Hello,

We sell ride-on toys through garden and toy shops and want a child's pedal tricycle with a lamp that flashes and plays a tune. Riders are two to five years old and weigh up to 25 kg. We expect to sell 50,000 a year.

It must fit within 800 mm long, 500 mm wide and 700 mm high, and weigh no more than 6 kg. The seat's front edge should be no higher than 330 mm. One pedal turn should carry the child 0.7 to 0.9 m, and the child must be able to slow down without taking its feet off the pedals. We want 30 mm between pedals and floor.

Children are rough. The seat must take 50 kg without lasting damage, one pedal 25 kg, and one end of the handlebar 20 kg. We also want a small toy tray at the back that survives 25 kg on its edge. The tricycle must stay upright standing sideways on a 10° slope, and the steering must stop within 50° each way. Gaps at moving parts should be under 5 mm or over 12 mm, so that no finger is caught. The light runs on household batteries, behind a door that needs a tool.

The handlebar should rise by at least 20 mm as the child grows. Parents will fit the handlebar, seat and tray at home with ordinary hand tools. After that we want no upkeep beyond batteries. It will sometimes be left out in the rain.

Our aim is a factory cost of 18 euros, packed.

The factory we use has moulding, presswork, machining, welding and tube shops. Its suppliers cover castings, extrusions, blow moulding, rubber and foam, heat treatment, plating, painting, electronics and catalogue hardware.

Regards,
Purchasing, ride-on toys

# The design

## Loads on three wheels

I put the seat's centre 320 mm behind the front axle, on a 480 mm wheelbase. Of 500 N on the seat, the rear wheels carry 500 × 320/480 = 333 N and the front wheel 167 N. The other cases are 250 N on a pedal, 200 N at a grip's end and 250 N on the tray's edge.

For the slope I take the rider's centre of mass 150 mm above the seat, 430 mm up. The rear tyre centres are 385 mm apart, so the tipping line passes 119 mm from that point. It tips at about 15°.

## Pace, brake and pedal clearance

With the pedals fixed to the front wheel, 0.7 to 0.9 m a turn asks for a wheel of 223 to 286 mm. I choose 254 mm, which gives 798 mm. There is no freewheel, so back pressure on the pedals brakes. A 60 mm crank and a 50 mm wide pedal on edge leave 127 − 60 − 25 = 42 mm.

| Choice | Alternative | Why it loses |
|---|---|---|
| Pedals on the front wheel | Chain to the 203 mm rear wheels | 638 mm a turn at 1:1, so it needs a step-up as well as chain, guard and upkeep |
| One backbone tube | Two rails from head to rear | Four coped ends to weld, not two |
| Crank bent from one rod | Axle with two fixed arms | Two more joints, each carrying 250 N × 60 mm = 15 Nm |
| Foam tyres | Air-filled tyres | Valves, punctures and pumping |
| Through rear axle | Two welded stubs | Each stub must be aligned after welding |

The 18 euro aim settles the drive and the tyres.

## A bar within reach, and a stop

An upright steering axis would put the bar 320 mm ahead of the seat's centre. Raking it 18° brings the bar 132 mm back. The price is that the wheel leans 12.6° at full lock and takes the inner pedal down with it.

A tongue on the crown race meets the ends of a notch in the head tube at 45° each way. The faces are radial, so the tube wall is pushed along itself. The race also carries the frame's weight through the lower head bush.

The stem sits 82 mm deep in a slit steerer, under a one-screw clamp. It may rise 27 mm, to an insertion of 55 mm or 2.5 diameters. A ring then shows above the clamp cover.

## Frame and axle

The backbone is 42 × 1.5 mm tube. Its bending moment is 500 × 320 × 160/480 = 53 Nm, and with a section modulus of 1,866 mm³ that gives 29 MPa. S235 yields at 235 MPa. The size also gives long welds at the 45 mm head and cross tubes.

Each rear wheel loads the 10 mm axle 31 mm outside its plug: 167 × 31.3/98.2 = 53 MPa, or 106 MPa if one wheel carries everything.

## A crank that drives through its own bend

A V in the middle of the 10 mm rod lies in a slot of the wheel's hub, so wheel and crank turn together. Two screwed covers close the slot and centre the wheel. All of this must be threaded over the crank's bends, so the bearing bushes are slit.

With 250 N at a pedal's tip, 127 mm outside the bush's middle, bending is 323 MPa and torsion 76 MPa, about 350 MPa combined. Soft C45 has no margin there. At 30 HRC it yields near 700 MPa.

## The lamp pod

Two half shells and a lower trim close round bar and stem. Two AAA cells give 3 V for seven LEDs in the lamp, three under the dome, and an 8 ohm speaker. The door hooks in at one end and has a captive M3 screw at the other.

## Materials and processes at 50,000 a year

| Pieces | Material | Process and what it asks |
|---|---|---|
| Head tube, backbone, cross tube, seat support, fork, steerer, stem, handlebar | S235 tube, 1.2 or 1.5 mm wall | Saw, bend, cope, weld, powder coat; holes clear of bends |
| Seat strut, crown race, tray brackets | S235 plate, 3 to 4 mm | Stamp, weld, powder coat |
| Hangers and eyes | S235 tube | Flatten, pierce, weld, zinc plate |
| Rear axle | S235 rod | Cut, chamfer, zinc plate |
| Crank | C45 rod | Bend, drill, harden, paint; ends drawn back soft so the caps' teeth bite |
| Stem clamp | 6061-T6 | Extrude, saw, drill, slit last |
| Wheels, white trims, hub covers, pedals, clamp cover, seat, tray, tray handle | PP | Injection mould; draft, ribs in place of lumps |
| Lower head bush, crank bushes | PA6 | Injection mould |
| Upper head bush, axle plugs | HDPE | Injection mould |
| Tyres; grips | Foam; TPE | Mould; both stretch into place |
| Pod shells, door, button | ABS | Injection mould; bosses along the draw |
| Mudguard, pod trim, lamp bowl, reflector | ABS | Injection mould, chrome |
| Lens, dome | PC | Injection mould, polished tools |
| Three boards | FR4 | Etch and solder |

Bought parts are screws, nuts, washers, push-on axle caps, spring pins, tube plugs, a headset spacer, handle spacers, a threaded insert, cells, contacts, connector, switch and speaker.

## Order of assembly

1. Weld and coat the frame, fork and handlebar; press in bushes and plugs.
2. Thread wheel, covers, bushes and hangers along the crank; add pins, washers, pedals and caps.
3. Fit the rear axle, wheels and caps.
4. Pass the fork, with its mudguard, up through the head tube; add spacer and clamp.
5. Screw the hangers into the fork legs.
6. Slide the clamp cover onto the stem, insert the stem, fit and tighten the clamp screw through the cover, push on the grips and close the wired pod.
7. Screw on the tray and bolt on the seat.

For packing, handlebar with pod, tray and seat come off again. The parent needs two hex keys, a spanner and a cross-head screwdriver.

## Check against the brief

| Target | Verdict |
|---|---|
| 800 × 500 × 700 mm | Met: 718 mm with the tray handle swung out, or about 770 mm with a pedal forward at full lock; 454 mm, and 603 mm with the bar raised |
| 6 kg | About 5.0 kg estimated; to be weighed |
| Seat edge 330 mm | Met: about 300 mm |
| 0.7 to 0.9 m a turn | Met: 798 mm |
| Slowing with feet on pedals | Met: no freewheel |
| Pedals 30 mm clear | Met straight ahead, 42 mm; **missed at full lock**, about 6 mm on edge |
| 50 kg on the seat | Steel frame met: at worst 106 MPa of 235, in the axle; **PP seat missed as a lasting load**: a rib reaches its creep limit near 275 to 310 N by estimate. A steel plate, its thickness to be worked out, must carry the pan. Brief loading, the plastic plugs and the wheels to be tested |
| 25 kg on a pedal | Crank met for a single load: 350 MPa of 700, and 250 × 69.6/56.5 = 308 MPa across the pin hole; fatigue at that notch must be worked out; PP pedal and hub to be tested |
| 20 kg on a bar end | Tubes met: 200 × 182/387 = 94 MPa of 235; clamp grip to be tested |
| 25 kg on the tray's edge | 125 N on each front screw; brackets **missed** by estimate: a load behind one presses its rear end, 40 mm behind the axle, with about 457 N, and 457 × 40/64 = 286 MPa of 235. The shorter tray lowers this; the moved brackets must be calculated for a load behind or ahead of one, and thickened if they still yield; shell to be tested |
| 10° slope | Met by calculation: about 15° |
| Steering within 50° | Met: 45°, plus under 1° of play |
| Finger gaps | **Missed**: hub cover to fork end is about 10 mm, the clamp cover turns 5 mm above the head bush, and the tray handle closes on its stops; the gap between pedal and crank arm to be tested. Each fork leg must move out 3 mm and the clamp cover's skirt drop 2 mm |
| Flashing lamp and tune | Not shown: boards, speaker and button are placed, but LEDs, sound chip and circuit are not in the model; they must be designed to run until the cells are spent |
| Tool for batteries | Met: a captive M3 screw holds the door |
| Bar rises 20 mm | Met: 27 mm |
| Home fitting with hand tools | Met: 4 and 5 mm hex keys, 10 mm spanner, cross-head screwdriver |
| No upkeep | Foam tyres and plastic bushes, with any grease still to be specified; wear to be tested |
| Rain | Steel is coated or plated outside, but the pedal pins are only blackened and the steerer's bore is bare; the pod is not sealed; to be tested. The pins must be stainless, the bore thinly painted and the pod drained |
| 18 euros | Not costed: parts, labour and packing must be priced before release; served by direct drive, stock tube, foam tyres and push-on caps |

These weak points remain:

- Clearing 30 mm at full lock would need a crank of about 36 mm, and much harder pushing. Lock must drop to 30° and the crank to 45 mm: 42 − (42 − 6) × sin 30°/sin 45° + 15 = 31.5 mm, for a third more push. The foam's give under a rider may use up the 1.5 mm to spare and must be measured; the crank must shorten by whatever is then lacking.
- A child standing on the tray's edge, behind the axle, tips an empty tricycle. The tray must end 30 mm behind it, not 94, and its brackets move forward, as their rear screws now sit on that line; 5 kg then holds if it balances over 25 × 30/5 = 150 mm ahead, to be weighed.
- The tray handle yields from an estimated 34 N if it is forced against the backbone. It must go; the brief asks for none.
- The steering stop reaches about 215 MPa at 28 Nm, so it has little margin. 200 N at a grip's end makes 36 Nm and 280 MPa, past yield; the race must be 8 mm thick, not 4, in a deeper notch and lower bush: 140 MPa. Its ring, (36 − 25.2)/2 = 5.4 mm wide, is too narrow to pierce at that thickness, so the hole must be bored.
- The front wheel's windows are open. A market that wants closed pedalled wheels needs a web there. All must get it: the fork can trap a hand put through.
- The pressed plugs and bushes, and the crank's soft ends, need checking on first samples.

Not yet in the model that follows:

- Holding up release: lock and crank, seat plate, fork and clamp cover, tray and handle, race, wheel web, rain protection, lamp and sound circuit.

design.py (build123d, millimetres) builds the pieces and their assembly, and ends with product, the parts list, where each made piece names the folder of its shop programs. Its other words: bodies: what moves as one, the first standing still; joins: how the copies of a body hold; joints: a tree, each at 0 in the pose drawn; holds_by: the pair that keeps a setting, or hand, or load; flexible: thin and springy; stops: copies that meet at the end of a range; followers: pushed along until they touch; rolls: how it runs on the floor; cables: drawn only; order: each copy with the way it comes from, and how far; show: about six seconds of the product at work; along: threaded on before the wire is fixed; seat: steadied by a rider; carries: the load of its use; yearly: how many are made in a year; spec: the ratings, loads, sizes and flows of such a product; turn: leaves its place by turning. Part 1 of 2:

FILE: design.py
"""Child's pedal tricycle with a lamp pod. It faces -y; the front axle stands over the origin."""
import functools
import math

from build123d import *


# Layout. Heights on the steering are measured along its axis from the front axle.
FRONT_R, REAR_R, WHEELBASE, RAKE = 127, 101.5, 480, 18
LOCK = 45  # steering stop each way
DRAFT = 0.7
PRESS, LAND = 0.09, 2.5  # interference of pressed mouldings, and the length without draft that grips
CRUSH = 0.18  # the ribs on a pressed seat stand so far over the hole

# Frame
TUBE_WALL, LIGHT_WALL = 1.5, 1.2
HEAD_D, HEAD_LOW, HEAD_TOP = 45, 178, 260  # low and top: the faces of the bushes
BUSH_FLANGE, BUSH_D = 3.5, 48.5
UPPER_BORE, LOWER_BORE = 25.4, 25.8  # the lower bush, of nylon, closes on the coated steerer as it is pressed in and as it takes up water
RACE_D, RACE_T, RACE_AT = 36, 4, HEAD_LOW + BUSH_FLANGE  # the crown race lies inside the lower bush
TONGUE_W, TONGUE_R, NOTCH_H = 10, HEAD_D / 2, 5  # its tongue stops the steering in a notch of the head tube
TONGUE_HALF = math.degrees(math.asin(TONGUE_W / 2 / TONGUE_R))  # tongue and notch meet on radial faces, so the wall is pushed along itself
BACKBONE_D, BACKBONE_AT, BACKBONE_SLOPES, BACKBONE_BEND = 42, 231, (37, 28), 100
BACKBONE_EAR = 12  # its ends stop so far short of the axes that they are coped to
CROSS_D, CROSS_L = 45, 318
VENT_D = 6
SUPPORT_D, SUPPORT_X, SUPPORT_Z = 19, 31, 261
SUPPORT_BACK, STRUT_Y, STRUT_T = 402, 370, 3

# Fork and handlebar
FORK_D, FORK_X, FORK_END, CROWN, FORK_SCREW = 22, 53, 32, 108, 48  # the arch stays over 12 mm from the tyre, so no finger is nipped
STEERER_BORE, STEERER_EAR, COPE_TILT = 22.4, 1, 8.5  # reamed for the coated stem; the copes follow the fork's arch down to its flanks
STEERER_D, STEERER_TOP, SLIT_W, SLIT_L = 25, 287, 4, 26  # the slit ends above the upper bush
BAR_D, BAR_L, BAR_AT = 22, 348, 427
STEM_FOOT, COPE_EAR = 205, 5
HANGER_D, HANGER_FOOT, HANGER_FLAT, HANGER_TOP, EYE_R = 19, -16, 9, 70, 15.5
EYE_D, EYE_L, EYE_AT = 16, 12, 48.5
EYE_HOLE, EYE_FLANGE, EYE_SLIT = EYE_D + 0.1, 1.6, 1.2
CLAMP_BORE, CLAMP_T, CLAMP_H, CLAMP_AT, CLAMP_SLIT, CLAMP_BOLT, CLAMP_LUG = 25.2, 3, 21, 276, 5, 18.5, (30, 24.5)
HEAD_SPACER = 5  # keeps the clamp up on the open part of the slit
COVER_AT, COVER_H, COVER_D = 265, 32, 43
COVER_LOBE, COVER_HOLE = 33, 11
STEM_LEAST, MARK_R, MARK_DEPTH = 55, 1.5, 0.2
MARK_AT = STEM_FOOT + STEM_LEAST + COVER_AT + COVER_H - STEERER_TOP
GRIP_AT, GRIP_L, GRIP_D, GRIP_FLANGE, BULB_D, GRIP_FLUTES = 103, 79, 26, 34, 31, 6
FENDER_LOW, FENDER_R, FENDER_X, FENDER_WALL, COLLAR_D = 120, 148, 46, 2, 41
FENDER_TOP = HEAD_LOW - 0.5  # the collar stays clear of the lower bush

# Wheels and drive
ROD_D, BORE_D = 10, 10.4
CRANK_R, CRANK_BEND, CRANK_KNEE, CRANK_ELBOW, CRANK_POSE = 60, 18, 78, 100, 70
CRANK_V = (32, 20.5)  # half length and height of the bend that drives the hub
PEDAL_AT, PEDAL_L, PEDAL_W, PEDAL_T, PEDAL_HUB, PEDAL_BEARING, PEDAL_POSE = 115, 66, 50, 17, 56, 9, (35, 45)
TYRE_W, FRONT_RIM, REAR_RIM, RIM_W, SPOKES, FRONT_TREADS, REAR_TREADS = 56, 102, 78, 48, 5, 8, 7
RIM_FLANGE, STRETCH, RIM_TEETH = 5, 1.5, 16
WINDOW_AT, WINDOW_R = 0.745, 0.31  # parts of the rim's radius
RIB, TRIM_T, SPOKE_LEAD = 2.5, 2, 25  # lead: degrees from the crank to a spoke
PEG_D, PEG_IN = 3, 10
HUB_D, HUB_Z, HUB_COVER_D, HUB_COVER_Z, SLEEVE_Z = 53, 27, 58, 33, EYE_AT - EYE_FLANGE - 0.5
HUB_SCREW, HUB_THROAT = 16.5, (38, 41.5)
SLEEVE_BORE = 17.4
REAR_HUB_D, REAR_HUB_Z, REAR_HUB_IN, REAR_BORE, PLUG_SEAT = 17, 25, 29, 10.3, 2  # spokes and ribs run over 12 mm from the plug, so no finger is nipped
WASHER_T, END_PLAY, CAP_GRIP = 2, 0.3, 4.7
TRACK = CROSS_L / 2 + PLUG_SEAT + WASHER_T + REAR_HUB_IN + END_PLAY
REAR_CAP = TRACK + REAR_HUB_Z + END_PLAY + WASHER_T
PEDAL_CAP = PEDAL_AT + PEDAL_HUB + END_PLAY
PIN_D, PIN_L = 2.5, 16  # a cross pin keeps each pedal off the crank's bend
PEDAL_PIN = PEDAL_AT - END_PLAY - WASHER_T - PIN_D / 2

# Seat, about the middle of its pan
SEAT_Y, SEAT_WALL, SEAT_RECESS, SEAT_DRAW, SEAT_OVAL, SEAT_LIP = 320, 3.4, 1.2, 30, (56, 38), 13
SEAT_RIBS, SEAT_GUSSET = 9.5, 93
SEAT = [  # from the nose round to the top of the back: where the pan turns up (x, y), and the rim (x, y, z)
    ((0, -62), (0, -96, 17)), ((26, -62), (30, -97, 9)), ((52, -56), (62, -90, 1)), ((72, -40), (88, -64, 5)), ((84, -16), (101, -25, 15)),
    ((88, 12), (100, 14, 30)), ((82, 40), (103, 48, 68)), ((66, 62), (91, 78, 115)), ((37, 77), (56, 101, 150)), ((0, 82), (0, 110, 163))]
BACK_OVAL, BACK_OVAL_AT = (58, 46), 112  # as seen along the draw of the mould

# Basket, from the top of the cross tube
BASKET_Y, BASKET_WALL, BAND_LOW, BAND, TUNNEL = 8, 2.2, 47, (128, 86), (45, 37)
BRACKET, BRACKET_T, BRACKET_X, BRACKET_HOLES = (24, 64), 4, 58, (-22, 22)  # two steel plates carry it
BASKET = [(BRACKET_T, 88, 48), (20, 103, 62), (45, 116, 74), (71, 121.5, 79.5)]  # height, half width, half depth
BASKET_SCREWS = [(x, y) for x in (-BRACKET_X, BRACKET_X) for y in BRACKET_HOLES]
BASKET_HEEL = 53
BAIL_X, BAIL_Z, BAIL_REACH, BAIL_W, BAIL_T, BAIL_HANG, BAIL_SWING = 131, 59, 103, 11, 3.5, 55, 236
BAIL_EYE, SPACER_L = 6.4, 5  # the handle turns on a spacer
BAIL_BOSS = BAIL_X - (SPACER_L - BAIL_T) / 2

# Lamp pod: y runs up the stem, z out from the parting
POD_WALL, POD_LOW, POD_SEAM, POD_TOP, POD_SLEEVE_D, POD_SLEEVE_X = 2, 307, 324, 450, 28, 62
POD = [  # height, half width, depth in front, depth behind, squareness
    (304, 25.5, 20, 25, 1), (312, 31.5, 26.5, 30, 1), (322, 34.5, 30, 33, 1), (336, 35, 31, 33, 1), (352, 35, 31.5, 33, 1), (368, 35, 32, 33, 1),
    (384, 35.5, 33, 33, 1), (397, 37, 35.5, 34, 0.9), (406, 41.5, 42, 38.5, 0.7), (413, 48, 51, 45, 0.5), (420, 52.5, 58, 49.5, 0.4),
    (428, 54, 60.5, 51, 0.3), (436, 52.5, 57.5, 50, 0.2), (444, 47.5, 50, 46.5, 0.1), (452, 40, 39.5, 40, 0)]
POD_SCREWS = [(x, y) for y in (337, 400) for x in (-23.5, 23.5)]
TRIM_SCREWS = [(-21, 317), (21, 317)]
POD_RIB_X = 30
DOME_AT, DOME_D, DOME_H, DOME_FLANGE, DOME_WALL = 446, 79, 25.5, 82, 1.5
DOME_BOARD_T, DOME_LEDS, DOME_LED_R, DOME_PADS = 1.2, 3, 14, (-16.5, -20)  # a white board floors the dome and lights it
DOME_FLOOR = DOME_AT - DOME_BOARD_T
BUTTON_AT, BUTTON, BUTTON_SEAT = 437, (17, 6), 43.5
BUTTON_PLAY = 0.3
BOARD_T = 1.6
SOUND_BOARD, SOUND_AT, SOUND_Z, SOUND_SCREWS = (53, 30), 429, 32, [(-19, -7.5), (19, -7.5), (23, 11)]
SOUND_PADS = {"lamp": (-1.8, -12), "dome": (-16.5, 12.3)}  # first pad of each pair
SOCKET_AT, SOCKET, SOCKET_PITCH, PLUG_H = (8, -11.5), (9.9, 4.5, 6), 2, 8  # JST PH, four ways, for cells and speaker
PAD_PITCH, SWITCH_H, SWITCH_TRAVEL = 3.6, 5, 0.25
SPEAKER_D, SPEAKER_Z = 28, 40
BAY, BAY_AT, BAY_FLOOR, CELL_X, CELL_Z = (23.6, 52), 364, 16, 5.75, 21.3  # for two AAA cells (IEC R03)
CONTACT_W, CONTACT_SLOT, RAIL_T, RAIL_H, RAIL_GAP = 10, 1, 1.5, 8, 7.5  # rails hold the contacts, and keep a reversed cell off the plus pips
DOOR, DOOR_Z, DOOR_SCREW, DOOR_TONGUE = (27, 69), 30.5, 30.5, 8
INSERT_L, INSERT_Z = 4, DOOR_Z - 4  # sunk, so that the screw's thread leaves the insert before it meets the door
LAMP_AT, LAMP, LAMP_BACK, LAMP_FRONT = 363, (48, 38.5), 36, 74
BOWL = [(LAMP_BACK, 19), (43, 9.5), (51, 3.8), (59, 1.3), (67, 0.4), (LAMP_FRONT, 0)]  # height, and how far inside the mouth
BOWL_SCREWS, WIRE_HOLE = [(-14, 0), (14, 0)], (0, 9)
LEDGE, REFLECTOR_Z, CATCH_Z, TAB_W, FLUTE_PITCH = 68, 63, 62.5, 6, 3
LED_HOLE = 5.4  # for 5 mm LEDs
LEDS = [(x, 0) for x in (-30, -16, 0, 16, 30)] + [(0, -17), (0, 17)]
LAMP_BOARD, LAMP_BOARD_Z, LAMP_SCREWS, LAMP_PADS = (37, 26), 57.5, [(-17, -12), (17, 12)], (-14, 12)

UP = (Align.CENTER, Align.CENTER, Align.MIN)
STEER = Pos(0, 0, FRONT_R) * Rot(-RAKE, 0, 0)


def sin(degrees):
    return math.sin(math.radians(degrees))


def cos(degrees):
    return math.cos(math.radians(degrees))


def tan(degrees):
    return math.tan(math.radians(degrees))


def turned(*corners):
    """A body of revolution about Z from (r, z) corners; a third number rounds that corner."""
    with BuildPart() as body:
        with BuildSketch(Plane.XZ) as section:
            Polygon(*[c[:2] for c in corners], align=None)
            for r, z, radius in (c for c in corners if len(c) == 3):
                fillet(section.vertices().sort_by_distance((r, z, 0))[0], radius)
        revolve(axis=Axis.Z)
    return body.part


def post(d, root, tip, draft=DRAFT):
    """A boss or core pin along Z, d across at its tip and wider toward its root."""
    wide = d / 2 + abs(tip - root) * tan(draft)
    return turned((0, root), (wide, root), (d / 2, tip), (0, tip))


def block(length, width, root, tip, draft=DRAFT):
    """A rib or pocket along Z, length by width at its tip and wider toward its root."""
    grow = 2 * abs(tip - root) * tan(draft)
    return Solid.make_loft([Pos(-a / 2, -b / 2, z) * Wire.make_polygon([(0, 0), (a, 0), (a, b), (0, b)]) for a, b, z in ((length + grow, width + grow, root), (length, width, tip))])


def ovals(*rows, ruled=False):
    """A loft through ellipses (z, half width, half depth)."""
    return Solid.make_loft([Pos(0, 0, z) * Wire([Edge.make_ellipse(a, b)]) for z, a, b in rows], ruled)


def bent(path, d, wall=0):
    """Rod or tube along a path."""
    with BuildPart() as stock:
        with BuildSketch(Plane(path @ 0, z_dir=path % 0)):
            Circle(d / 2)
            if wall:
                Circle(d / 2 - wall, mode=Mode.SUBTRACT)
        sweep(path=path)
    return stock.part


def route(corners, radius):
    with BuildLine() as line:
        FilletPolyline(*corners, radius=radius)
    return line.wire()


def tube(d, wall, low, high):
    return turned((d / 2 - wall, low), (d / 2, low), (d / 2, high), (d / 2 - wall, high))


def knurl(d, root, tip, count):
    """Sharp ribs round a seat for a hole of d, which crushes their crests; they run out toward the tip."""
    with BuildPart() as ribs:
        with BuildSketch(Plane.XY.offset(root)), PolarLocations(d / 2 + CRUSH - 0.6, count, 180 / count):
            RegularPolygon(0.6, 3)
        extrude(amount=tip - root, taper=DRAFT)
    return ribs.part


def slit(width, length, end, way):
    """A round-ended slit in the rear wall of an upright tube, from its end."""
    with BuildPart() as cut:
        with BuildSketch(Plane.XZ), Locations((0, end)):
            SlotOverall(2 * length, width, rotation=90)
        extrude(amount=-way)
    return cut.part


# ---- Frame

def backbone_corners():
    head, tail = (STEER * Pos(0, 0, BACKBONE_AT)).position, Vector(0, WHEELBASE, REAR_R)
    steep, flat = map(tan, BACKBONE_SLOPES)
    run = (head.Z - tail.Z - flat * (tail.Y - head.Y)) / (steep - flat)
    return head, head + Vector(0, run, -run * steep), tail


def backbone_path():
    head, knee, tail = backbone_corners()
    ends = [end + (knee - end).normalized() * BACKBONE_EAR for end in (head, tail)]
    return route([ends[0], knee, ends[1]], BACKBONE_BEND)


def support_path():
    x, slope = SUPPORT_X, BACKBONE_SLOPES[1]
    nose = WHEELBASE - (SUPPORT_Z - REAR_R) / tan(slope) + (BACKBONE_D + SUPPORT_D) / 2 / sin(slope)
    with BuildLine() as line:
        Line((-x, SUPPORT_BACK, SUPPORT_Z), (-x, nose + x, SUPPORT_Z))
        ThreePointArc((-x, nose + x, SUPPORT_Z), (0, nose, SUPPORT_Z), (x, nose + x, SUPPORT_Z))
        Line((x, nose + x, SUPPORT_Z), (x, SUPPORT_BACK, SUPPORT_Z))
    return line.wire()


def sector(half):
    """A wedge from the steering axis, so many degrees to each side of +y."""
    with BuildSketch() as fan:
        Polygon((0, 0), *[(s * 2 * HEAD_D * sin(half), 2 * HEAD_D * cos(half)) for s in (1, -1)], align=None)
    return fan.face()


def make_head_tube():
    with BuildPart() as head:
        add(tube(HEAD_D, TUBE_WALL, RACE_AT, HEAD_TOP - BUSH_FLANGE))
        with BuildSketch(Plane.XY.offset(RACE_AT)):
            add(sector(LOCK + TONGUE_HALF))
        extrude(amount=NOTCH_H, mode=Mode.SUBTRACT)
    return head.part


def make_backbone():
    with BuildPart() as backbone:
        add(bent(backbone_path(), BACKBONE_D, TUBE_WALL))
        with Locations(STEER * Pos(0, 0, BACKBONE_AT), Location((0, WHEELBASE, REAR_R), (0, 90, 0))):
            Cylinder(HEAD_D / 2, 3 * BACKBONE_D, mode=Mode.SUBTRACT)  # coped to head tube and cross tube
    return backbone.part.solids().sort_by(SortBy.VOLUME)[-1]


def make_cross_tube():
    with BuildPart() as cross:
        add(tube(CROSS_D, TUBE_WALL, -CROSS_L / 2, CROSS_L / 2), rotation=(0, 90, 0))
        Cylinder(VENT_D / 2, CROSS_D, rotation=(90 - BACKBONE_SLOPES[1], 0, 0), align=UP, mode=Mode.SUBTRACT)
    return cross.part


def make_basket_bracket():
    with BuildPart() as bracket:
        with BuildSketch():
            SlotOverall(*reversed(BRACKET), rotation=90)
            with Locations(*[(0, y) for y in BRACKET_HOLES]):
                Circle(5 / 2, mode=Mode.SUBTRACT)  # M5
        extrude(amount=BRACKET_T)
    return bracket.part


def make_seat_support():
    with BuildPart() as support:
        add(bent(support_path(), SUPPORT_D, TUBE_WALL))
        with Locations(*[(x, SEAT_Y, SUPPORT_Z) for x in (-SUPPORT_X, SUPPORT_X)]):
            Cylinder(6.6 / 2, 2 * SUPPORT_D, mode=Mode.SUBTRACT)
    return support.part


def make_seat_strut():
    slope, r = BACKBONE_SLOPES[1], BACKBONE_D / 2
    seat = REAR_R + (WHEELBASE - STRUT_Y + STRUT_T) * tan(slope) + r / cos(slope) - SUPPORT_Z
    side = [(SUPPORT_X + 12, -4), (SUPPORT_X + 12, -16), (r + 2, seat - 12)]
    with BuildPart() as strut:
        with BuildSketch() as plate:
            Polygon(*side, *[(-x, y) for x, y in reversed(side)], align=None)
            with Locations((-SUPPORT_X, 0), (SUPPORT_X, 0)):
                Circle(SUPPORT_D / 2, mode=Mode.SUBTRACT)
            with Locations((0, seat - r)):
                Circle(r, mode=Mode.SUBTRACT)
            fillet(plate.vertices(), 1.5)
        extrude(amount=STRUT_T)
    return strut.part


def head_bush(d, sunk):
    """A flanged cap for the head tube, with its outer face on z = 0 and its web so much deeper inside."""
    bore, seat, t = d / 2, HEAD_D / 2 - TUBE_WALL + PRESS / 2, BUSH_FLANGE
    inner = [(seat - (9 + sunk) * tan(DRAFT), 15), (seat - 0.8, 17), (seat - 2.2, 17), (seat - 2.4, t), (bore + 2.4, t), (bore + 2.2, 12), (bore + 0.1, 12), (bore, 3)]
    with BuildPart() as bush:
        add(turned((bore, 0), (BUSH_D / 2, 0, 1), (BUSH_D / 2, t + 2.5), (HEAD_D / 2 + 0.2, t + 2.5), (HEAD_D / 2 + 0.2, t), (seat, t), (seat, t + LAND),
                   *[(r, z + sunk) for r, z in inner]))
        with PolarLocations((bore + seat) / 2, 6):
            add(block(5, 1.4, t + sunk, 11 + sunk))
        add(knurl(HEAD_D - 2 * TUBE_WALL, t, t + 7, 12))
    return bush.part


def make_upper_bush():
    return head_bush(UPPER_BORE, 0)


def race_room():
    """The room in the lower bush in which the crown race and its tongue turn."""
    with BuildPart() as room:
        with BuildSketch():
            Circle(TONGUE_R + 0.5)
            add(sector(LOCK + TONGUE_HALF + 4), mode=Mode.INTERSECT)
            Circle(RACE_D / 2 + 0.6)
        extrude(amount=BUSH_FLANGE + RACE_T, taper=DRAFT)
    return room.part


def make_lower_bush():
    with BuildPart() as bush:
        add(head_bush(LOWER_BORE, BUSH_FLANGE + RACE_T))
        add(race_room(), mode=Mode.SUBTRACT)
    return bush.part


def make_axle_plug():
    """Its shoulder lies on z = 0, the wheel's washer in the recess of its face."""
    bore, seat, rim = ROD_D / 2 + 0.15, CROSS_D / 2 - TUBE_WALL + PRESS / 2, CROSS_D / 2
    with BuildPart() as plug:
        add(turned((bore + 0.03, -PLUG_SEAT), (10.4, -PLUG_SEAT), (10.9, -3), (rim - 0.1, -3, 1), (rim, 0), (seat, 0), (seat, 2), (seat - 0.3, 13), (seat - 0.8, 15), (seat - 2.2, 15),
                   (seat - 2.4, -0.5), (bore + 2.7, -0.5), (bore + 2.5, 12), (bore + 0.16, 12), (bore, 0)))
        with PolarLocations((bore + seat) / 2, 6):
            add(block(12.5, 1.5, -1, 11))
        add(knurl(CROSS_D - 2 * TUBE_WALL, 0, 7, 12))
    return plug.part


def make_rear_axle():
    with BuildPart() as axle:
        Cylinder(ROD_D / 2, 2 * (REAR_CAP + CAP_GRIP), rotation=(0, 90, 0))
        chamfer(axle.edges().filter_by(GeomType.CIRCLE), 0.5)
    return axle.part


# ---- Steering

def fork_path():
    with BuildLine() as line:
        Line((-FORK_X, 0, FORK_END), (-FORK_X, 0, CROWN))
        ThreePointArc((-FORK_X, 0, CROWN), (0, 0, CROWN + FORK_X), (FORK_X, 0, CROWN))
        Line((FORK_X, 0, CROWN), (FORK_X, 0, FORK_END))
    return line.wire()


def make_fork():
    with BuildPart() as fork:
        add(bent(fork_path(), FORK_D, LIGHT_WALL))
        with Locations((-FORK_X, 0, FORK_SCREW), (FORK_X, 0, FORK_SCREW)):
            Cylinder(5.5 / 2, 2 * FORK_D, rotation=(90, 0, 0), mode=Mode.SUBTRACT)
    return fork.part


def cope_places():
    """The two notches in the steerer's foot; z runs outward along the fork's arch."""
    return [Pos(s * FORK_X * sin(COPE_TILT), 0, CROWN + FORK_X * cos(COPE_TILT)) * Rot(0, s * (90 + COPE_TILT), 0) * Pos(0, 0, -FORK_X * sin(COPE_TILT)) for s in (-1, 1)]


def make_steerer():
    with BuildPart() as steerer:
        add(tube(STEERER_D, TUBE_WALL, CROWN + FORK_X + STEERER_EAR, STEERER_TOP))
        with Locations((0, 0, STEM_FOOT - 1)):
            Cylinder(STEERER_BORE / 2, STEERER_TOP, align=UP, mode=Mode.SUBTRACT)
        with Locations(*cope_places()):
            Cylinder(FORK_D / 2, STEERER_D, align=UP, mode=Mode.SUBTRACT)
        add(slit(SLIT_W, SLIT_L, STEERER_TOP, STEERER_D), mode=Mode.SUBTRACT)
    return steerer.part


def make_crown_race():
    """Welded to the steerer from below. The lower bush stands on it, and its tongue meets the head tube at full lock."""
    with BuildPart() as race:
        with BuildSketch() as plate:
            add(sector(TONGUE_HALF))
            Circle(TONGUE_R, mode=Mode.INTERSECT)
            Circle(RACE_D / 2)
            fillet(plate.vertices().filter_by_position(Axis.Y, 1, RACE_D / 2), 1.5)
            Circle(STEERER_D / 2 + 0.1, mode=Mode.SUBTRACT)
        extrude(amount=RACE_T)
    return race.part

def make_hanger():
    """A tube pressed flat at its foot, where the eye is welded in."""
    wide, round_at = math.pi * (HANGER_D - LIGHT_WALL) / 2 + LIGHT_WALL, HANGER_FLAT + 1.2 * HANGER_D
    with BuildPart() as hanger:
        for inset, mode in ((0, Mode.ADD), (LIGHT_WALL, Mode.SUBTRACT)):
            with BuildSketch(Plane.XY.offset(HANGER_FLAT)):
                SlotOverall(wide - 2 * inset, max(2 * (LIGHT_WALL - inset), 0.1), rotation=90)
            with BuildSketch(Plane.XY.offset(round_at)):
                Circle(HANGER_D / 2 - inset)
            loft(mode=mode)
        add(tube(HANGER_D, LIGHT_WALL, round_at, HANGER_TOP))
        with BuildPart():
            with BuildSketch(Plane.XY.offset(HANGER_FOOT)):
                SlotOverall(wide, 2 * LIGHT_WALL, rotation=90)
            extrude(amount=HANGER_FLAT - HANGER_FOOT)
            with BuildSketch(Plane.YZ):  # the foot is rounded about the eye
                Circle(EYE_R)
                Rectangle(2 * EYE_R, 2 * EYE_R, align=(Align.CENTER, Align.MIN))
            extrude(amount=wide, both=True, mode=Mode.INTERSECT)
        Cylinder(EYE_HOLE / 2, wide, rotation=(0, 90, 0), mode=Mode.SUBTRACT)
        with Locations((0, 0, FORK_SCREW)):
            Cylinder(5.5 / 2, wide, rotation=(90, 0, 0), mode=Mode.SUBTRACT)
    return hanger.part


def make_hanger_eye():
    return tube(EYE_D, LIGHT_WALL, 0, EYE_L)


def make_crank_bush():
    seat, bore, lean = EYE_D / 2 - LIGHT_WALL + PRESS / 2, BORE_D / 2, (EYE_L + EYE_FLANGE) / 2 * tan(0.55)
    with BuildPart() as bush:
        add(turned((bore + lean, -EYE_FLANGE), (11, -EYE_FLANGE), (11, 0), (seat, 0), (seat - EYE_L * tan(0.55), EYE_L - 0.6), (seat - 0.4, EYE_L), (bore - lean, EYE_L)))
        with Locations((0, 2 * bore)):
            add(block(EYE_SLIT, 3 * bore, EYE_L, -EYE_FLANGE), mode=Mode.SUBTRACT)
    return bush.part


def make_stem():
    with BuildPart() as stem:
        add(tube(BAR_D, TUBE_WALL, STEM_FOOT, BAR_AT - COPE_EAR))
        with Locations((0, 0, BAR_AT)):
            Cylinder(BAR_D / 2, 2 * BAR_D, rotation=(0, 90, 0), mode=Mode.SUBTRACT)
        with Locations((0, 0, MARK_AT)):
            Torus(BAR_D / 2 - MARK_DEPTH + MARK_R, MARK_R, mode=Mode.SUBTRACT)
    return stem.part


def make_handlebar():
    with BuildPart() as bar:
        add(tube(BAR_D, LIGHT_WALL, -BAR_L / 2, BAR_L / 2), rotation=(0, 90, 0))
    return bar.part


def clamp_section():
    """The extruded ring and its lug, before it is slit."""
    with BuildSketch() as section:
        with Locations((0, CLAMP_LUG[1])):
            RectangleRounded(*CLAMP_LUG, 1, align=(Align.CENTER, Align.MAX))
        Circle(CLAMP_BORE / 2 + CLAMP_T)
        fillet(section.vertices().filter_by_position(Axis.Y, 1, CLAMP_BOLT), 1)
        Circle(CLAMP_BORE / 2, mode=Mode.SUBTRACT)
    return section.face()


def make_stem_clamp():
    with BuildPart() as clamp:
        extrude(clamp_section(), CLAMP_H / 2, both=True)
        Box(CLAMP_SLIT, 2 * CLAMP_LUG[1], 2 * CLAMP_H, align=(Align.CENTER, Align.MIN, Align.CENTER), mode=Mode.SUBTRACT)
        for side, d in ((1, 6.6), (-1, 6)):  # the screw passes one lug and threads into the other, M6
            with Locations((0, CLAMP_BOLT, 0)):
                Cylinder(d / 2, CLAMP_LUG[0], rotation=(0, 90 * side, 0), align=UP, mode=Mode.SUBTRACT)
    return clamp.part


def cover_body(inset):
    r, top = COVER_D / 2 - inset, COVER_H - inset
    with BuildPart() as body:
        with BuildSketch(), Locations((0, COVER_LOBE / 2)):  # the lobe over the screw
            RectangleRounded(2 * r - 1, COVER_LOBE - 2 * inset, 11 - inset)
        extrude(amount=top - 4, taper=3)
        fillet(body.edges().group_by(Axis.Z)[-1], 9 - inset)
        add(turned((0, 0), (r, 0), (r - 1.5, top - 12, 20), (r - 7, top, 3 - inset), (0, top)))
    return body.part


def make_clamp_cover():
    with BuildPart() as cover:
        add(cover_body(0))
        add(cover_body(2), mode=Mode.SUBTRACT)
        with BuildPart():  # four ribs stand on the clamp
            with Locations((-16, 0), (16, 0), (-6, CLAMP_BOLT + 2.5), (6, CLAMP_BOLT + 2.5)):
                add(block(6, 1.2, COVER_H, CLAMP_AT + CLAMP_H / 2 - COVER_AT))
            add(cover_body(1), mode=Mode.INTERSECT)
        Cylinder(BAR_D / 2 + 0.25, 3 * COVER_H, mode=Mode.SUBTRACT)
        with Locations((CLAMP_LUG[0] / 2, CLAMP_BOLT, CLAMP_AT - COVER_AT)):  # the screw's head stands in this hole and keeps the cover down
            Cylinder(COVER_HOLE / 2, COVER_D, rotation=(0, 90, 0), align=UP, mode=Mode.SUBTRACT)
    return cover.part


def make_grip():
    r, bulb, bore = GRIP_D / 2, GRIP_L - 14, (BAR_D - 0.5) / 2
    with BuildPart() as grip:
        with BuildSketch() as section:
            with BuildLine():
                Polyline((4, r - 0.5), (2.6, GRIP_FLANGE / 2), (0.2, GRIP_FLANGE / 2), (0, 0), (bulb, 0), (bulb, r - 0.8))
                ThreePointArc((4, r - 0.5), (28, r + 0.3), (bulb, r - 0.8))
            make_face()
            fillet(section.vertices().group_by(Axis.Y)[-1], 1)
            with Locations((bulb, 0)):
                Ellipse(18, BULB_D / 2)
            with Locations(*[(bulb + x, 0.2 + BULB_D / 2 * math.sqrt(1 - (x / 18) ** 2)) for x in range(-7, 10, 4)]):
                Circle(1.3, mode=Mode.SUBTRACT)  # grooves between the ribs
            deep = BAR_L / 2 - GRIP_AT + 0.5
            Polygon((0, bore), (deep, bore - deep * tan(0.55)), (GRIP_L - 4, 6), (GRIP_L - 4, 0), (GRIP_L - 0.2, 0), (GRIP_L - 0.8, BULB_D), (0, BULB_D), align=None, mode=Mode.INTERSECT)
        revolve(axis=Axis.X)
        with Locations(*[Rot(360 / GRIP_FLUTES * k, 0, 0) * Location((3, 0, r + 7.5), (0, 90, 0)) for k in range(GRIP_FLUTES)]):
            add(turned((0, 0), (8, 0, 7), (8, 52, 7), (0, 52)), mode=Mode.SUBTRACT)  # flutes along the barrel
    return grip.part


def fender_body(inset):
    """Mudguard, crown cover and collar as one lump, inset all round."""
    r, x, hood = FENDER_R - inset, FENDER_X - inset, FORK_D / 2 + 0.3 + FENDER_WALL - inset
    with BuildPart() as body:
        with BuildSketch(Plane.XZ) as arch:
            with BuildLine():
                Polyline((x - 2, r - 9), (x + 1, 100), (-x - 1, 100), (2 - x, r - 9))
                ThreePointArc((2 - x, r - 9), (0, r), (x - 2, r - 9))
            make_face()
            fillet(arch.vertices().group_by(Axis.Y)[-1], 10 - inset)
        revolve(axis=Axis.X)
        with BuildSketch(Plane.XY.offset(CROWN)):
            with BuildLine():
                Polyline((FORK_X - 0.3, hood), (5, hood + 2.5), (5, -hood - 2.5), (FORK_X - 0.3, -hood))
                ThreePointArc((FORK_X - 0.3, -hood), (FORK_X - 0.3 + hood, 0), (FORK_X - 0.3, hood))
            make_face()
        revolve(axis=Axis((0, 0, CROWN), (0, -1, 0)), revolution_arc=180)
        c = COLLAR_D / 2 - inset
        add(turned((0, 130), (c + 8, 130), (c + 7, 144), (c + 2, 155, 12), (c, FENDER_TOP), (0, FENDER_TOP)))
        with BuildSketch(Plane.XY.offset(FENDER_TOP)):  # a channel lets the collar pass the race's tongue
            side = FENDER_WALL - inset + 0.8
            RectangleRounded(TONGUE_W + 2 * side, TONGUE_R + side, side, align=(Align.CENTER, Align.MIN))
        extrude(amount=130 - FENDER_TOP, taper=-2)
        split(bisect_by=Plane.XY.offset(FENDER_LOW))
    return body.part


def make_fender():
    with BuildPart() as fender:
        add(fender_body(0))
        add(fender_body(FENDER_WALL), mode=Mode.SUBTRACT)
    return fender.part


# ---- Wheels and drive

def crank_path():
    half = [(CRANK_V[0], 0), (CRANK_KNEE, 0), (CRANK_ELBOW, -CRANK_R), (PEDAL_CAP + CAP_GRIP, -CRANK_R)]
    return route([(-x, -y) for x, y in reversed(half)] + [(0, CRANK_V[1])] + half, CRANK_BEND)


def pin_places():
    return [(s * PEDAL_PIN, -s * CRANK_R, 0) for s in (-1, 1)]


def make_crank():
    """Quenched and tempered; its ends are drawn back soft, so that the caps' teeth bite."""
    with BuildPart() as crank:
        add(bent(crank_path(), ROD_D))
        chamfer(crank.faces().filter_by(GeomType.PLANE).edges(), 0.5)
        with Locations(*pin_places()):
            Cylinder(PIN_D / 2, 2 * ROD_D, mode=Mode.SUBTRACT)
    return crank.part


def tyre(outer, rim, treads):
    w, crown, bead, shoulder = TYRE_W / 2, 65, RIM_W / 2 - RIB, rim + RIM_FLANGE - 0.5
    with BuildPart() as body:
        with BuildSketch(Plane.XZ) as section:
            with Locations((outer - crown, 0)):
                Circle(crown)
            side = [(rim - STRETCH, bead - 0.3), (shoulder, bead), (shoulder, w - 3), (shoulder + 2, w - 1), (outer + 1, w + 1)]
            Polygon(*[(r, -z) for r, z in side], *reversed(side), align=None, mode=Mode.INTERSECT)
            fillet(section.vertices().group_by(Axis.Y)[0] + section.vertices().group_by(Axis.Y)[-1], 7)
            chamfer(section.vertices().group_by(Axis.X)[0], 1.5)
            with Locations(*[(outer - crown + (crown + 0.5) * cos(a), (crown + 0.5) * sin(a)) for a in (-20, 20)]):
                Circle(1.2, mode=Mode.SUBTRACT)
        revolve(axis=Axis.Z)
        pitch, grooves = 360 / treads, []
        for side in (-1, 1):
            for marks in (((0, -1), (0.17, 8), (0.5, 18)), ((0.6, 7), (0.7, 12), (0.88, 17))):
                points = [Rot(0, 0, (turn + side / 4) * pitch) * Pos(outer - crown + (crown + 0.5) * cos(a), 0, side * (crown + 0.5) * sin(a)) for turn, a in marks]
                grooves.append(bent(Edge.make_three_point_arc(*[p.position for p in points]), 4))
        with PolarLocations(0, treads):
            add(grooves, mode=Mode.SUBTRACT)
    return body.part


def make_front_tyre():
    return tyre(FRONT_R, FRONT_RIM, FRONT_TREADS)


def make_rear_tyre():
    return tyre(REAR_R, REAR_RIM, REAR_TREADS)


def window_places(rim):
    """The five openings between the spokes; a spoke lies along +x."""
    return PolarLocations(WINDOW_AT * rim, SPOKES, 180 / SPOKES)


def half_wheel(rim, hub_d, rib_h):
    """Rim and hollow spokes on one side of the middle web. The tyre's bead lies between the rim's flanges, on teeth across it."""
    w, face, window, inside = RIM_W / 2, RIM_W / 2 - TRIM_T, 2 * WINDOW_R * rim, 2 * (rim - 3)
    with BuildPart() as half:
        add(turned((0, 0), (rim, 0), (rim, w - RIB - 0.2), (rim + RIM_FLANGE, w - RIB), (rim + RIM_FLANGE, w), (rim - 2.2, w), (rim - 2.2, face), (0, face)))
        with BuildSketch(), PolarLocations(rim - 0.2, RIM_TEETH, 180 / RIM_TEETH):
            RegularPolygon(2.2, 4)
        extrude(amount=w - RIB)
        with BuildPart(mode=Mode.SUBTRACT):
            with window_places(rim):
                add(post(window, face, 0))
            add(post(inside, face, 0), mode=Mode.INTERSECT)
        with BuildPart(mode=Mode.SUBTRACT) as pocket:
            add(post(inside, face, RIB / 2))
            with window_places(rim):
                add(post(window + 2 * RIB - 0.4, 0, face), mode=Mode.SUBTRACT)
            fillet([e for e in pocket.edges() if e.geom_type == GeomType.BSPLINE], 1.5)
        reach = (WINDOW_AT - WINDOW_R) * rim - RIB / 2
        with PolarLocations((reach + hub_d / 2 - 1.5) / 2, SPOKES, 180 / SPOKES):
            add(block(reach - hub_d / 2 + 1.5, 1.5, 0, rib_h))
        with PolarLocations(rim - PEG_IN, SPOKES):
            add(post(PEG_D + 3.2, 0, face))
            add(turned((0, 0), (PEG_D / 2 - 0.25, 0), (PEG_D / 2, face - LAND), (PEG_D / 2, face), (0, face)), mode=Mode.SUBTRACT)
    return half.part


def make_front_wheel():
    slot = ROD_D + 0.5
    with BuildPart() as wheel:
        add(half_wheel(FRONT_RIM, HUB_D, 20))
        add(post(HUB_D, 0, HUB_Z))
        add(post(HUB_D - 2 * RIB, HUB_Z, RIB / 2), mode=Mode.SUBTRACT)
        with Locations(Rot(0, 0, -SPOKE_LEAD)):  # the slot for the crank's bend
            with Locations((0, slot / 2 + 1.5), (0, -slot / 2 - 1.5)):
                add(block(HUB_D - 2 * RIB + 0.5, 2.4, 0, HUB_Z))
            add(block(1.5, HUB_D - 3, 0, HUB_Z - 2))
            add(block(HUB_D - 2 * RIB - 2, slot, HUB_Z, 0), mode=Mode.SUBTRACT)
            with Locations((0, -HUB_SCREW), (0, HUB_SCREW)):
                add(post(6.6, 0, HUB_Z))
                add(post(2.3, HUB_Z, RIB / 2, 0.55), mode=Mode.SUBTRACT)
        mirror(about=Plane.XY)
    return wheel.part


def make_rear_wheel():
    with BuildPart() as wheel:
        add(half_wheel(REAR_RIM, REAR_HUB_D, 17))
        mirror(about=Plane.XY)
        for end in (REAR_HUB_Z, -REAR_HUB_IN):
            add(post(REAR_HUB_D - 1, 0, end))
        Cylinder(REAR_BORE / 2, 2 * REAR_HUB_IN, mode=Mode.SUBTRACT)
    return wheel.part


def spoke_trim(rim, hub_d):
    with BuildPart() as trim:
        with BuildSketch() as star:
            Circle(rim - 2.6)
            with window_places(rim):
                Circle(WINDOW_R * rim + 0.4, mode=Mode.SUBTRACT)
            fillet(star.vertices(), 3)
            Circle(hub_d / 2 + 0.3, mode=Mode.SUBTRACT)
            with PolarLocations(0, SPOKES):  # each spoke is split
                SlotCenterPoint((0.59 * rim - 2, 0), (0.85 * rim - 4, 0), 5, mode=Mode.SUBTRACT)
        extrude(amount=TRIM_T)
        with PolarLocations(rim - PEG_IN, SPOKES):
            add(turned((0, 0), (0, -7), (PEG_D / 2 - 0.3, -7), ((PEG_D + PRESS) / 2, -LAND), ((PEG_D + PRESS) / 2, 0)))
            add(knurl(PEG_D, 0, -5, 4))
    return trim.part


def make_front_trim():
    return spoke_trim(FRONT_RIM, HUB_D)


def make_rear_trim():
    return spoke_trim(REAR_RIM, REAR_HUB_D)


def make_hub_cover():
    """Drawn where it sits on the wheel. A short throat midway in its wide sleeve lets it pass the crank's bends."""
    low, top, seat, bore = RIM_W / 2 + 0.2, HUB_COVER_Z, HUB_D / 2 + 0.3, BORE_D / 2
    r, (inner, outer) = SLEEVE_BORE / 2, HUB_THROAT
    with BuildPart() as cover:
        add(turned((seat, low), (HUB_COVER_D / 2, low), (HUB_COVER_D / 2 - 0.2, top, 2), (r + 3.6, top), (r + 3.5, top + 3.5, 0.8), (r + 2.45, top + 3.5), (r + 2.3, SLEEVE_Z, 0.5), (r + 0.1, SLEEVE_Z), (r, outer),
                   (bore, outer), (bore, inner), (r, inner), (r + 0.1, top - RIB), (seat - 0.1, top - RIB)))
        with Locations((0, -HUB_SCREW), (0, HUB_SCREW)):
            add(post(10.4, top - 1, HUB_Z))
            add(post(7.2, top, HUB_Z + 2), mode=Mode.SUBTRACT)
            Cylinder(3.8 / 2, 2 * top, mode=Mode.SUBTRACT)
    return cover.part


def make_pedal():
    """An open frame with a bearing at each end; the spindle runs along +x."""
    w, t = PEDAL_W / 2, PEDAL_T / 2
    side = [(0, 11), (6, w - 4), (16, w - 2), (17, w), (46, w), (47, w - 2), (PEDAL_L - 3, w - 4), (PEDAL_L, w - 8), (PEDAL_L, 12.3), (PEDAL_HUB, 12.3)]
    inside = [(2.8, 9), (8, w - 6.5), (20, w - 3.6), (43, w - 3.6), (PEDAL_L - 4.5, w - 6.5), (PEDAL_L - 2.8, w - 8.5), (PEDAL_L - 2.8, 14.7), (PEDAL_HUB - 2.8, 14.7)]
    with BuildPart() as pedal:
        with BuildSketch():
            Polygon(*[(x, -y) for x, y in side], *reversed(side), align=None)
        extrude(amount=t, taper=DRAFT)
        with Locations(*[(x, s * w) for x in (25, 38) for s in (-1, 1)]):
            add(block(8, 2, t, 0), mode=Mode.SUBTRACT)  # notches in the edges
        with Locations(*[(x, s * y) for s in (-1, 1) for x, y in [(x, t) for x in range(8, 56, 7)] + [(x, w - 1.5) for x in (19, 31.5, 44)] + [(x, w - 4.4) for x in (11, 55)]]):
            add(block(2.4, 1.2, t - 0.2, t + 1.3, 10))  # tread
        mirror(about=Plane.XY)
        with BuildPart(mode=Mode.SUBTRACT):
            with BuildSketch(Plane.XY.offset(-t)):
                Polygon(*[(x, -y) for x, y in inside], *reversed(inside), align=None)
                with Locations(*[(PEDAL_L / 2, s * t) for s in (-1, 1)]):
                    Rectangle(PEDAL_L, 2.6, mode=Mode.SUBTRACT)
                with Locations(*[(x, s * (w + t) / 2) for x in (20, 43) for s in (-1, 1)]):
                    Rectangle(2.4, w - t, mode=Mode.SUBTRACT)
            extrude(amount=t, taper=DRAFT)
            mirror(about=Plane.XY)
        with Locations((0.3 + PEDAL_BEARING / 2, 0, 0), (PEDAL_HUB - 0.3 - PEDAL_BEARING / 2, 0, 0)):
            Cylinder(t - 0.8, PEDAL_BEARING, rotation=(0, 90, 0))
        Cylinder(BORE_D / 2, 2 * PEDAL_L, rotation=(0, 90, 0), mode=Mode.SUBTRACT)
    return pedal.part


# ---- Seat and basket

SEAT_PULL = Vector(0, -sin(SEAT_DRAW), cos(SEAT_DRAW))


@functools.cache
def seat_lines():
    """Lines on the seat's face all round: from the flat of the pan, up the side and over the rolled rim."""
    stations = SEAT + [((-a, b), (-x, y, z)) for (a, b), (x, y, z) in SEAT[-2:0:-1]]
    rims, lines = [Vector(rim) for _, rim in stations], []
    for k, (corner, _) in enumerate(stations):
        corner, rim = Vector(corner), rims[k]
        start = corner / math.hypot(corner.X / (SEAT_OVAL[0] + 2), corner.Y / (SEAT_OVAL[1] + 2))
        out = (rims[(k + 1) % len(rims)] - rims[k - 1]).cross(SEAT_PULL).normalized()
        knee, neck = corner + (rim - corner) * 0.5, rim - (rim - corner).normalized() * 7
        lip = rim + out * 12 - SEAT_PULL * SEAT_LIP
        line = Wire([Edge.make_bezier(start, corner, knee), Edge.make_line(knee, neck), Edge.make_bezier(neck, rim + (rim - neck) * 0.5, rim + out * 9.5, lip)])
        lines.append([line @ (1 - (1 - i / 20) ** 1.8) for i in range(21)])  # closer together toward the rim
    return lines


def seat_ring(index, depth):
    """A closed line round the seat, so far under its face."""
    lines, points = seat_lines(), []
    for k, line in enumerate(lines):
        along = line[min(index + 1, len(line) - 1)] - line[max(index - 1, 0)]
        normal = along.cross(lines[(k + 1) % len(lines)][index] - lines[k - 1][index]).normalized() if index else Vector(0, 0, 1)
        points.append(line[index] - normal * depth)
    return Wire([Edge.make_spline(points, periodic=True, parameters=list(range(len(points) + 1)))])


def seat_shell(top, bottom):
    skins = [[seat_ring(i, depth) for i in range(len(seat_lines()[0]))] for depth in (top, bottom)]
    lip, flats = [skin[-1] for skin in skins], [Face(skin[0]) for skin in skins]
    return Solid(Shell(flats + [face for rings in (*skins, lip) for face in Shell.make_loft(rings).faces()])).fix()


def seat_boss():
    """Midway along a bolt between pan and support, with z along the draw of the mould."""
    return Location((0, 0, -(SEAT_RECESS + SEAT_RIBS) / 2), (SEAT_DRAW, 0, 0))


def seat_hole():
    """A slot along the draw, through which the bolt passes upright."""
    with BuildPart() as hole:
        with BuildSketch(Plane.XY.offset(10)):
            RectangleRounded(6.8, 10.2, 2.5)
        extrude(amount=-20, taper=DRAFT)
    return seat_boss() * hole.part


def make_seat():
    legs = (-SUPPORT_X, SUPPORT_X)
    with BuildPart() as seat:
        add(seat_shell(0, SEAT_WALL))
        with BuildPart(mode=Mode.SUBTRACT):  # the oval in the back
            add(seat_shell(-2, SEAT_RECESS))
            a, b = BACK_OVAL
            add(Rot(SEAT_DRAW, 0, 0) * Pos(0, BACK_OVAL_AT, 0) * ovals((-40, a - 1, b - 1), (100, a + 3, b + 3)), mode=Mode.INTERSECT)
        a, b = SEAT_OVAL
        add(ovals((-SEAT_RECESS, a - 1.2, b - 1.2), (0, a, b)), mode=Mode.SUBTRACT)  # the oval in the pan
        with BuildPart(mode=Mode.PRIVATE) as ribs:
            with Locations(Rot(SEAT_DRAW, 0, 0)):
                with Locations(*[(x + s * 5.5, 46) for x in legs for s in (-1, 1)]):
                    add(block(1.5, 180, 40, -60, 0.55))
                with Locations((0, -34), (0, 22)):
                    add(block(140, 1.7, 40, -34, 0.55))
                with Locations(*[(x, y) for x in legs for y in (-18, 10, 34, 46, 58)]):
                    add(block(10, 1.5, 40, -55, 0.55))
            with Locations(*[Pos(x, 0) * seat_boss() for x in legs]):
                add(block(12, 15.5, 20, -20, 0.55))
            split(bisect_by=Plane.XY.offset(-SEAT_RIBS - 3.5))
            split(bisect_by=Plane.XZ.offset(-SEAT_GUSSET))
            with Locations(*[(x, 0, -SEAT_RIBS - SUPPORT_D / 2) for x in legs]):
                Cylinder(SUPPORT_D / 2, 200, rotation=(90, 0, 0), mode=Mode.SUBTRACT)
            add(seat_shell(1.5, 2), mode=Mode.SUBTRACT)
        add(ribs.solids().sort_by(Axis.Z)[0])
        with Locations(*[(x, 0) for x in legs]):
            add(seat_hole(), mode=Mode.SUBTRACT)
    return seat.part


def basket_body(inset):
    rows = [(z + inset * (z == BRACKET_T), a - inset * 1.15, b - inset * 1.15) for z, a, b in BASKET]
    half, high = TUNNEL[0] + inset, TUNNEL[1] + inset
    with BuildPart() as body:
        add(ovals(*rows))
        with BuildSketch(Plane.XZ) as tunnel:
            Polygon((-half - 2, -1), (half + 2, -1), (half - 4, high), (4 - half, high), align=None)
            fillet(tunnel.vertices().group_by(Axis.Y)[-1], 6 + inset)
        extrude(amount=BAND[1], both=True, mode=Mode.SUBTRACT)
    return body.part


def pivot_hole():
    return post(2.1, BAIL_BOSS, BAIL_BOSS - 9, 0.6)

def make_basket():
    (a, b), top, t = BAND, BASKET[-1][0], BASKET_WALL
    with BuildPart() as basket:
        add(ovals((BAND_LOW, a, b), (top - 2, a - 1, b - 1), (top, a - 2.5, b - 2.5), ruled=True))
        add(ovals((BAND_LOW, a - t, b - t), (top - t - 0.3, a - t - 1.2, b - t - 1.2)), mode=Mode.SUBTRACT)
        add(basket_body(0))
        heel = (BAIL_REACH - BAIL_T) * cos(BAIL_HANG) - BAIL_W / 2 * sin(BAIL_HANG)
        with Locations(*[(s * BASKET_HEEL, heel - 10) for s in (-1, 1)]):
            add(block(1.6, 20, 26, -29))
        add(basket_body(t), mode=Mode.SUBTRACT)
        for s in (-1, 1):
            with Locations((s * (a - 5), 0)):
                add(block(7, 5, top - 1.5, BAIL_Z - 2.8))
            with Locations(Location((0, 0, BAIL_Z), (0, 90 * s, 0))):  # the handle's pivot
                add(post(6, a - 1.5, BAIL_BOSS))
                add(pivot_hole(), mode=Mode.SUBTRACT)
        with Locations(*[(x, y, BRACKET_T) for x, y in BASKET_SCREWS]):
            Cylinder(6 / 2, 2 * t + 0.2, mode=Mode.SUBTRACT)
    return basket.part


def make_basket_handle():
    with BuildPart() as bail:
        with BuildSketch():
            RectangleRounded(2 * (BAIL_X + BAIL_T), 2 * BAIL_REACH, 80)
            RectangleRounded(2 * BAIL_X, 2 * (BAIL_REACH - BAIL_T), 80 - BAIL_T, mode=Mode.SUBTRACT)
            split(bisect_by=Plane.XZ.offset(BAIL_W), keep=Keep.BOTTOM)
        extrude(amount=BAIL_W / 2, taper=1)
        mirror(about=Plane.XY)
        with BuildSketch(Plane.YZ):  # round ends with an eye
            SlotCenterPoint((BAIL_REACH, 0), (0, 0), BAIL_W + 0.5)
            Circle(BAIL_EYE / 2, mode=Mode.SUBTRACT)
        extrude(amount=2 * BAIL_X, both=True, mode=Mode.INTERSECT)
    return bail.part


# ---- Lamp pod

FRONT, BACK = 2, 3  # the columns of POD that hold each half's depth


@functools.cache
def pod_body(half, wall=0):
    """One half of the pod as a lump; with a wall, the room in it."""
    sections = []
    for k, row in enumerate(POD):
        before, after = POD[max(k - 1, 0)], POD[min(k + 1, len(POD) - 1)]
        w, d = (row[i] - wall * math.hypot(1, (after[i] - before[i]) / (after[0] - before[0])) for i in (1, half))
        y, full, base = row[0], row[4], -wall / 2
        side = [(w, base), (0.975 * w, (0.65 + 0.41 * full) * d), ((0.52 + 0.45 * full) * w, (1.275 - 0.205 * full) * d)]
        curve = Edge.make_bezier(*[(x, y, z) for x, z in side], *[(-x, y, z) for x, z in reversed(side)])
        sections.append(Wire([curve, Edge.make_line(curve @ 1, curve @ 0)]))
    return Solid.make_loft(sections)


def pod_span(low, high):
    """The part of the pod between two heights, with draft on the cut ends."""
    return Pos(0, (low + high) / 2, 0) * block(2 * POD_SLEEVE_X - 2 * 70 * tan(DRAFT), high - low - 2 * 70 * tan(DRAFT), 0, 70)


def pod_shell(half, bosses, wells):
    """A half shell with its sleeves and saddles for the bar, bosses for screws that come from the other half, and wells for its own."""
    with BuildPart() as shell:
        add(pod_body(half))
        with Locations((0, BAR_AT, 0)):
            Cylinder(POD_SLEEVE_D / 2, 3 * POD_SLEEVE_X, rotation=(0, 90, 0))
        add(pod_span(POD_LOW, POD_TOP), mode=Mode.INTERSECT)
        add(pod_body(half, POD_WALL) & pod_span(POD_LOW + POD_WALL, POD_TOP - POD_WALL), mode=Mode.SUBTRACT)
        with Locations(Location((0, DOME_AT + DOME_WALL - 1, 0), (-90, 0, 0))):  # the lip closes round the dome, over its flange
            add(post(DOME_D - 4.2, 0, 5, 30), mode=Mode.SUBTRACT)
        with BuildPart():
            with Locations(*[(x, (DOME_FLOOR + 411) / 2) for x in (-POD_RIB_X, POD_RIB_X)]):
                add(block(1.1, DOME_FLOOR - 411 - 0.5, 60, 0, 0.55))  # they also carry the dome and its board
            with Locations(*[(x, DOME_AT) for x in (-POD_RIB_X, POD_RIB_X)]):
                add(block(1.4, 6, 60, math.sqrt((DOME_FLANGE / 2 + 0.1) ** 2 - (POD_RIB_X - 0.7) ** 2), 0.55))
            with Locations(*bosses):
                add(post(6.4, 45, 0))
            with Locations(*wells):
                add(post(10.4, 45, 0))
            add(pod_body(half, POD_WALL / 2), mode=Mode.INTERSECT)
        with Locations(*bosses):
            add(post(2.3, 0, 21, 0.6), mode=Mode.SUBTRACT)
        with Locations(*wells):
            add(post(7.2, 45, POD_WALL), mode=Mode.SUBTRACT)
            Cylinder(3.8 / 2, 3 * POD_WALL, mode=Mode.SUBTRACT)
        with Locations((0, BAR_AT, 0)):
            Cylinder(BAR_D / 2 + 0.1, 3 * POD_SLEEVE_X, rotation=(0, 90, 0), mode=Mode.SUBTRACT)
        with Locations((0, POD_LOW, 0)):
            Cylinder(BAR_D / 2 + 0.1, 4 * POD_WALL, rotation=(90, 0, 0), mode=Mode.SUBTRACT)
    return shell.part


def lamp_pad(inset):
    a, b = (v - BOWL[0][1] - inset for v in LAMP)
    return Pos(0, LAMP_AT, 0) * ovals((15, a + 1, b + 1), (LAMP_BACK - inset, a, b))


def button_oval(grow, root, tip):
    (a, b), lean = BUTTON, abs(tip - root) * tan(1.5)
    return Pos(0, BUTTON_AT, 0) * ovals((root, a + grow + lean, b + grow + lean), (tip, a + grow, b + grow))


def make_pod_front():
    with BuildPart() as front:
        add(pod_shell(FRONT, POD_SCREWS, TRIM_SCREWS))
        add(pod_span(POD_SEAM, POD_TOP + 5), mode=Mode.INTERSECT)
        add(lamp_pad(0) - pod_body(FRONT, POD_WALL / 2))
        add(lamp_pad(POD_WALL), mode=Mode.SUBTRACT)
        with Locations(*[(x, LAMP_AT + y) for x, y in BOWL_SCREWS]):
            add(post(6.4, LAMP_BACK - 1, LAMP_BACK - 10))
            add(post(2.6, LAMP_BACK - 10, LAMP_BACK), mode=Mode.SUBTRACT)
        with Locations((WIRE_HOLE[0], LAMP_AT + WIRE_HOLE[1], LAMP_BACK)):
            Cylinder(3.5, 4 * POD_WALL, mode=Mode.SUBTRACT)
        with BuildPart():
            add(button_oval(2, 65, BUTTON_SEAT))
            with Locations(*[(x, SOUND_AT + y) for x, y in SOUND_SCREWS]):
                add(post(5.6, 65, SOUND_Z + BOARD_T))
            add(pod_body(FRONT, POD_WALL / 2), mode=Mode.INTERSECT)
        for x, y in SOUND_SCREWS:
            add(Pos(x, SOUND_AT + y) * post(1.9, SOUND_Z, SOUND_Z + 18, 0.6) & pod_body(FRONT, POD_WALL + 0.1), mode=Mode.SUBTRACT)
        add(button_oval(0.2, BUTTON_SEAT - 1, 65), mode=Mode.SUBTRACT)
    return front.part


def make_pod_trim():
    with BuildPart() as trim:
        add(pod_shell(FRONT, POD_SCREWS, TRIM_SCREWS))
        add(pod_span(POD_LOW - 5, POD_SEAM), mode=Mode.INTERSECT)
    return trim.part


def speaker_holes():
    return [(x, BAR_AT + y) for x in range(-8, 9, 4) for y in range(-8, 9, 4) if math.hypot(x, y) < 10]
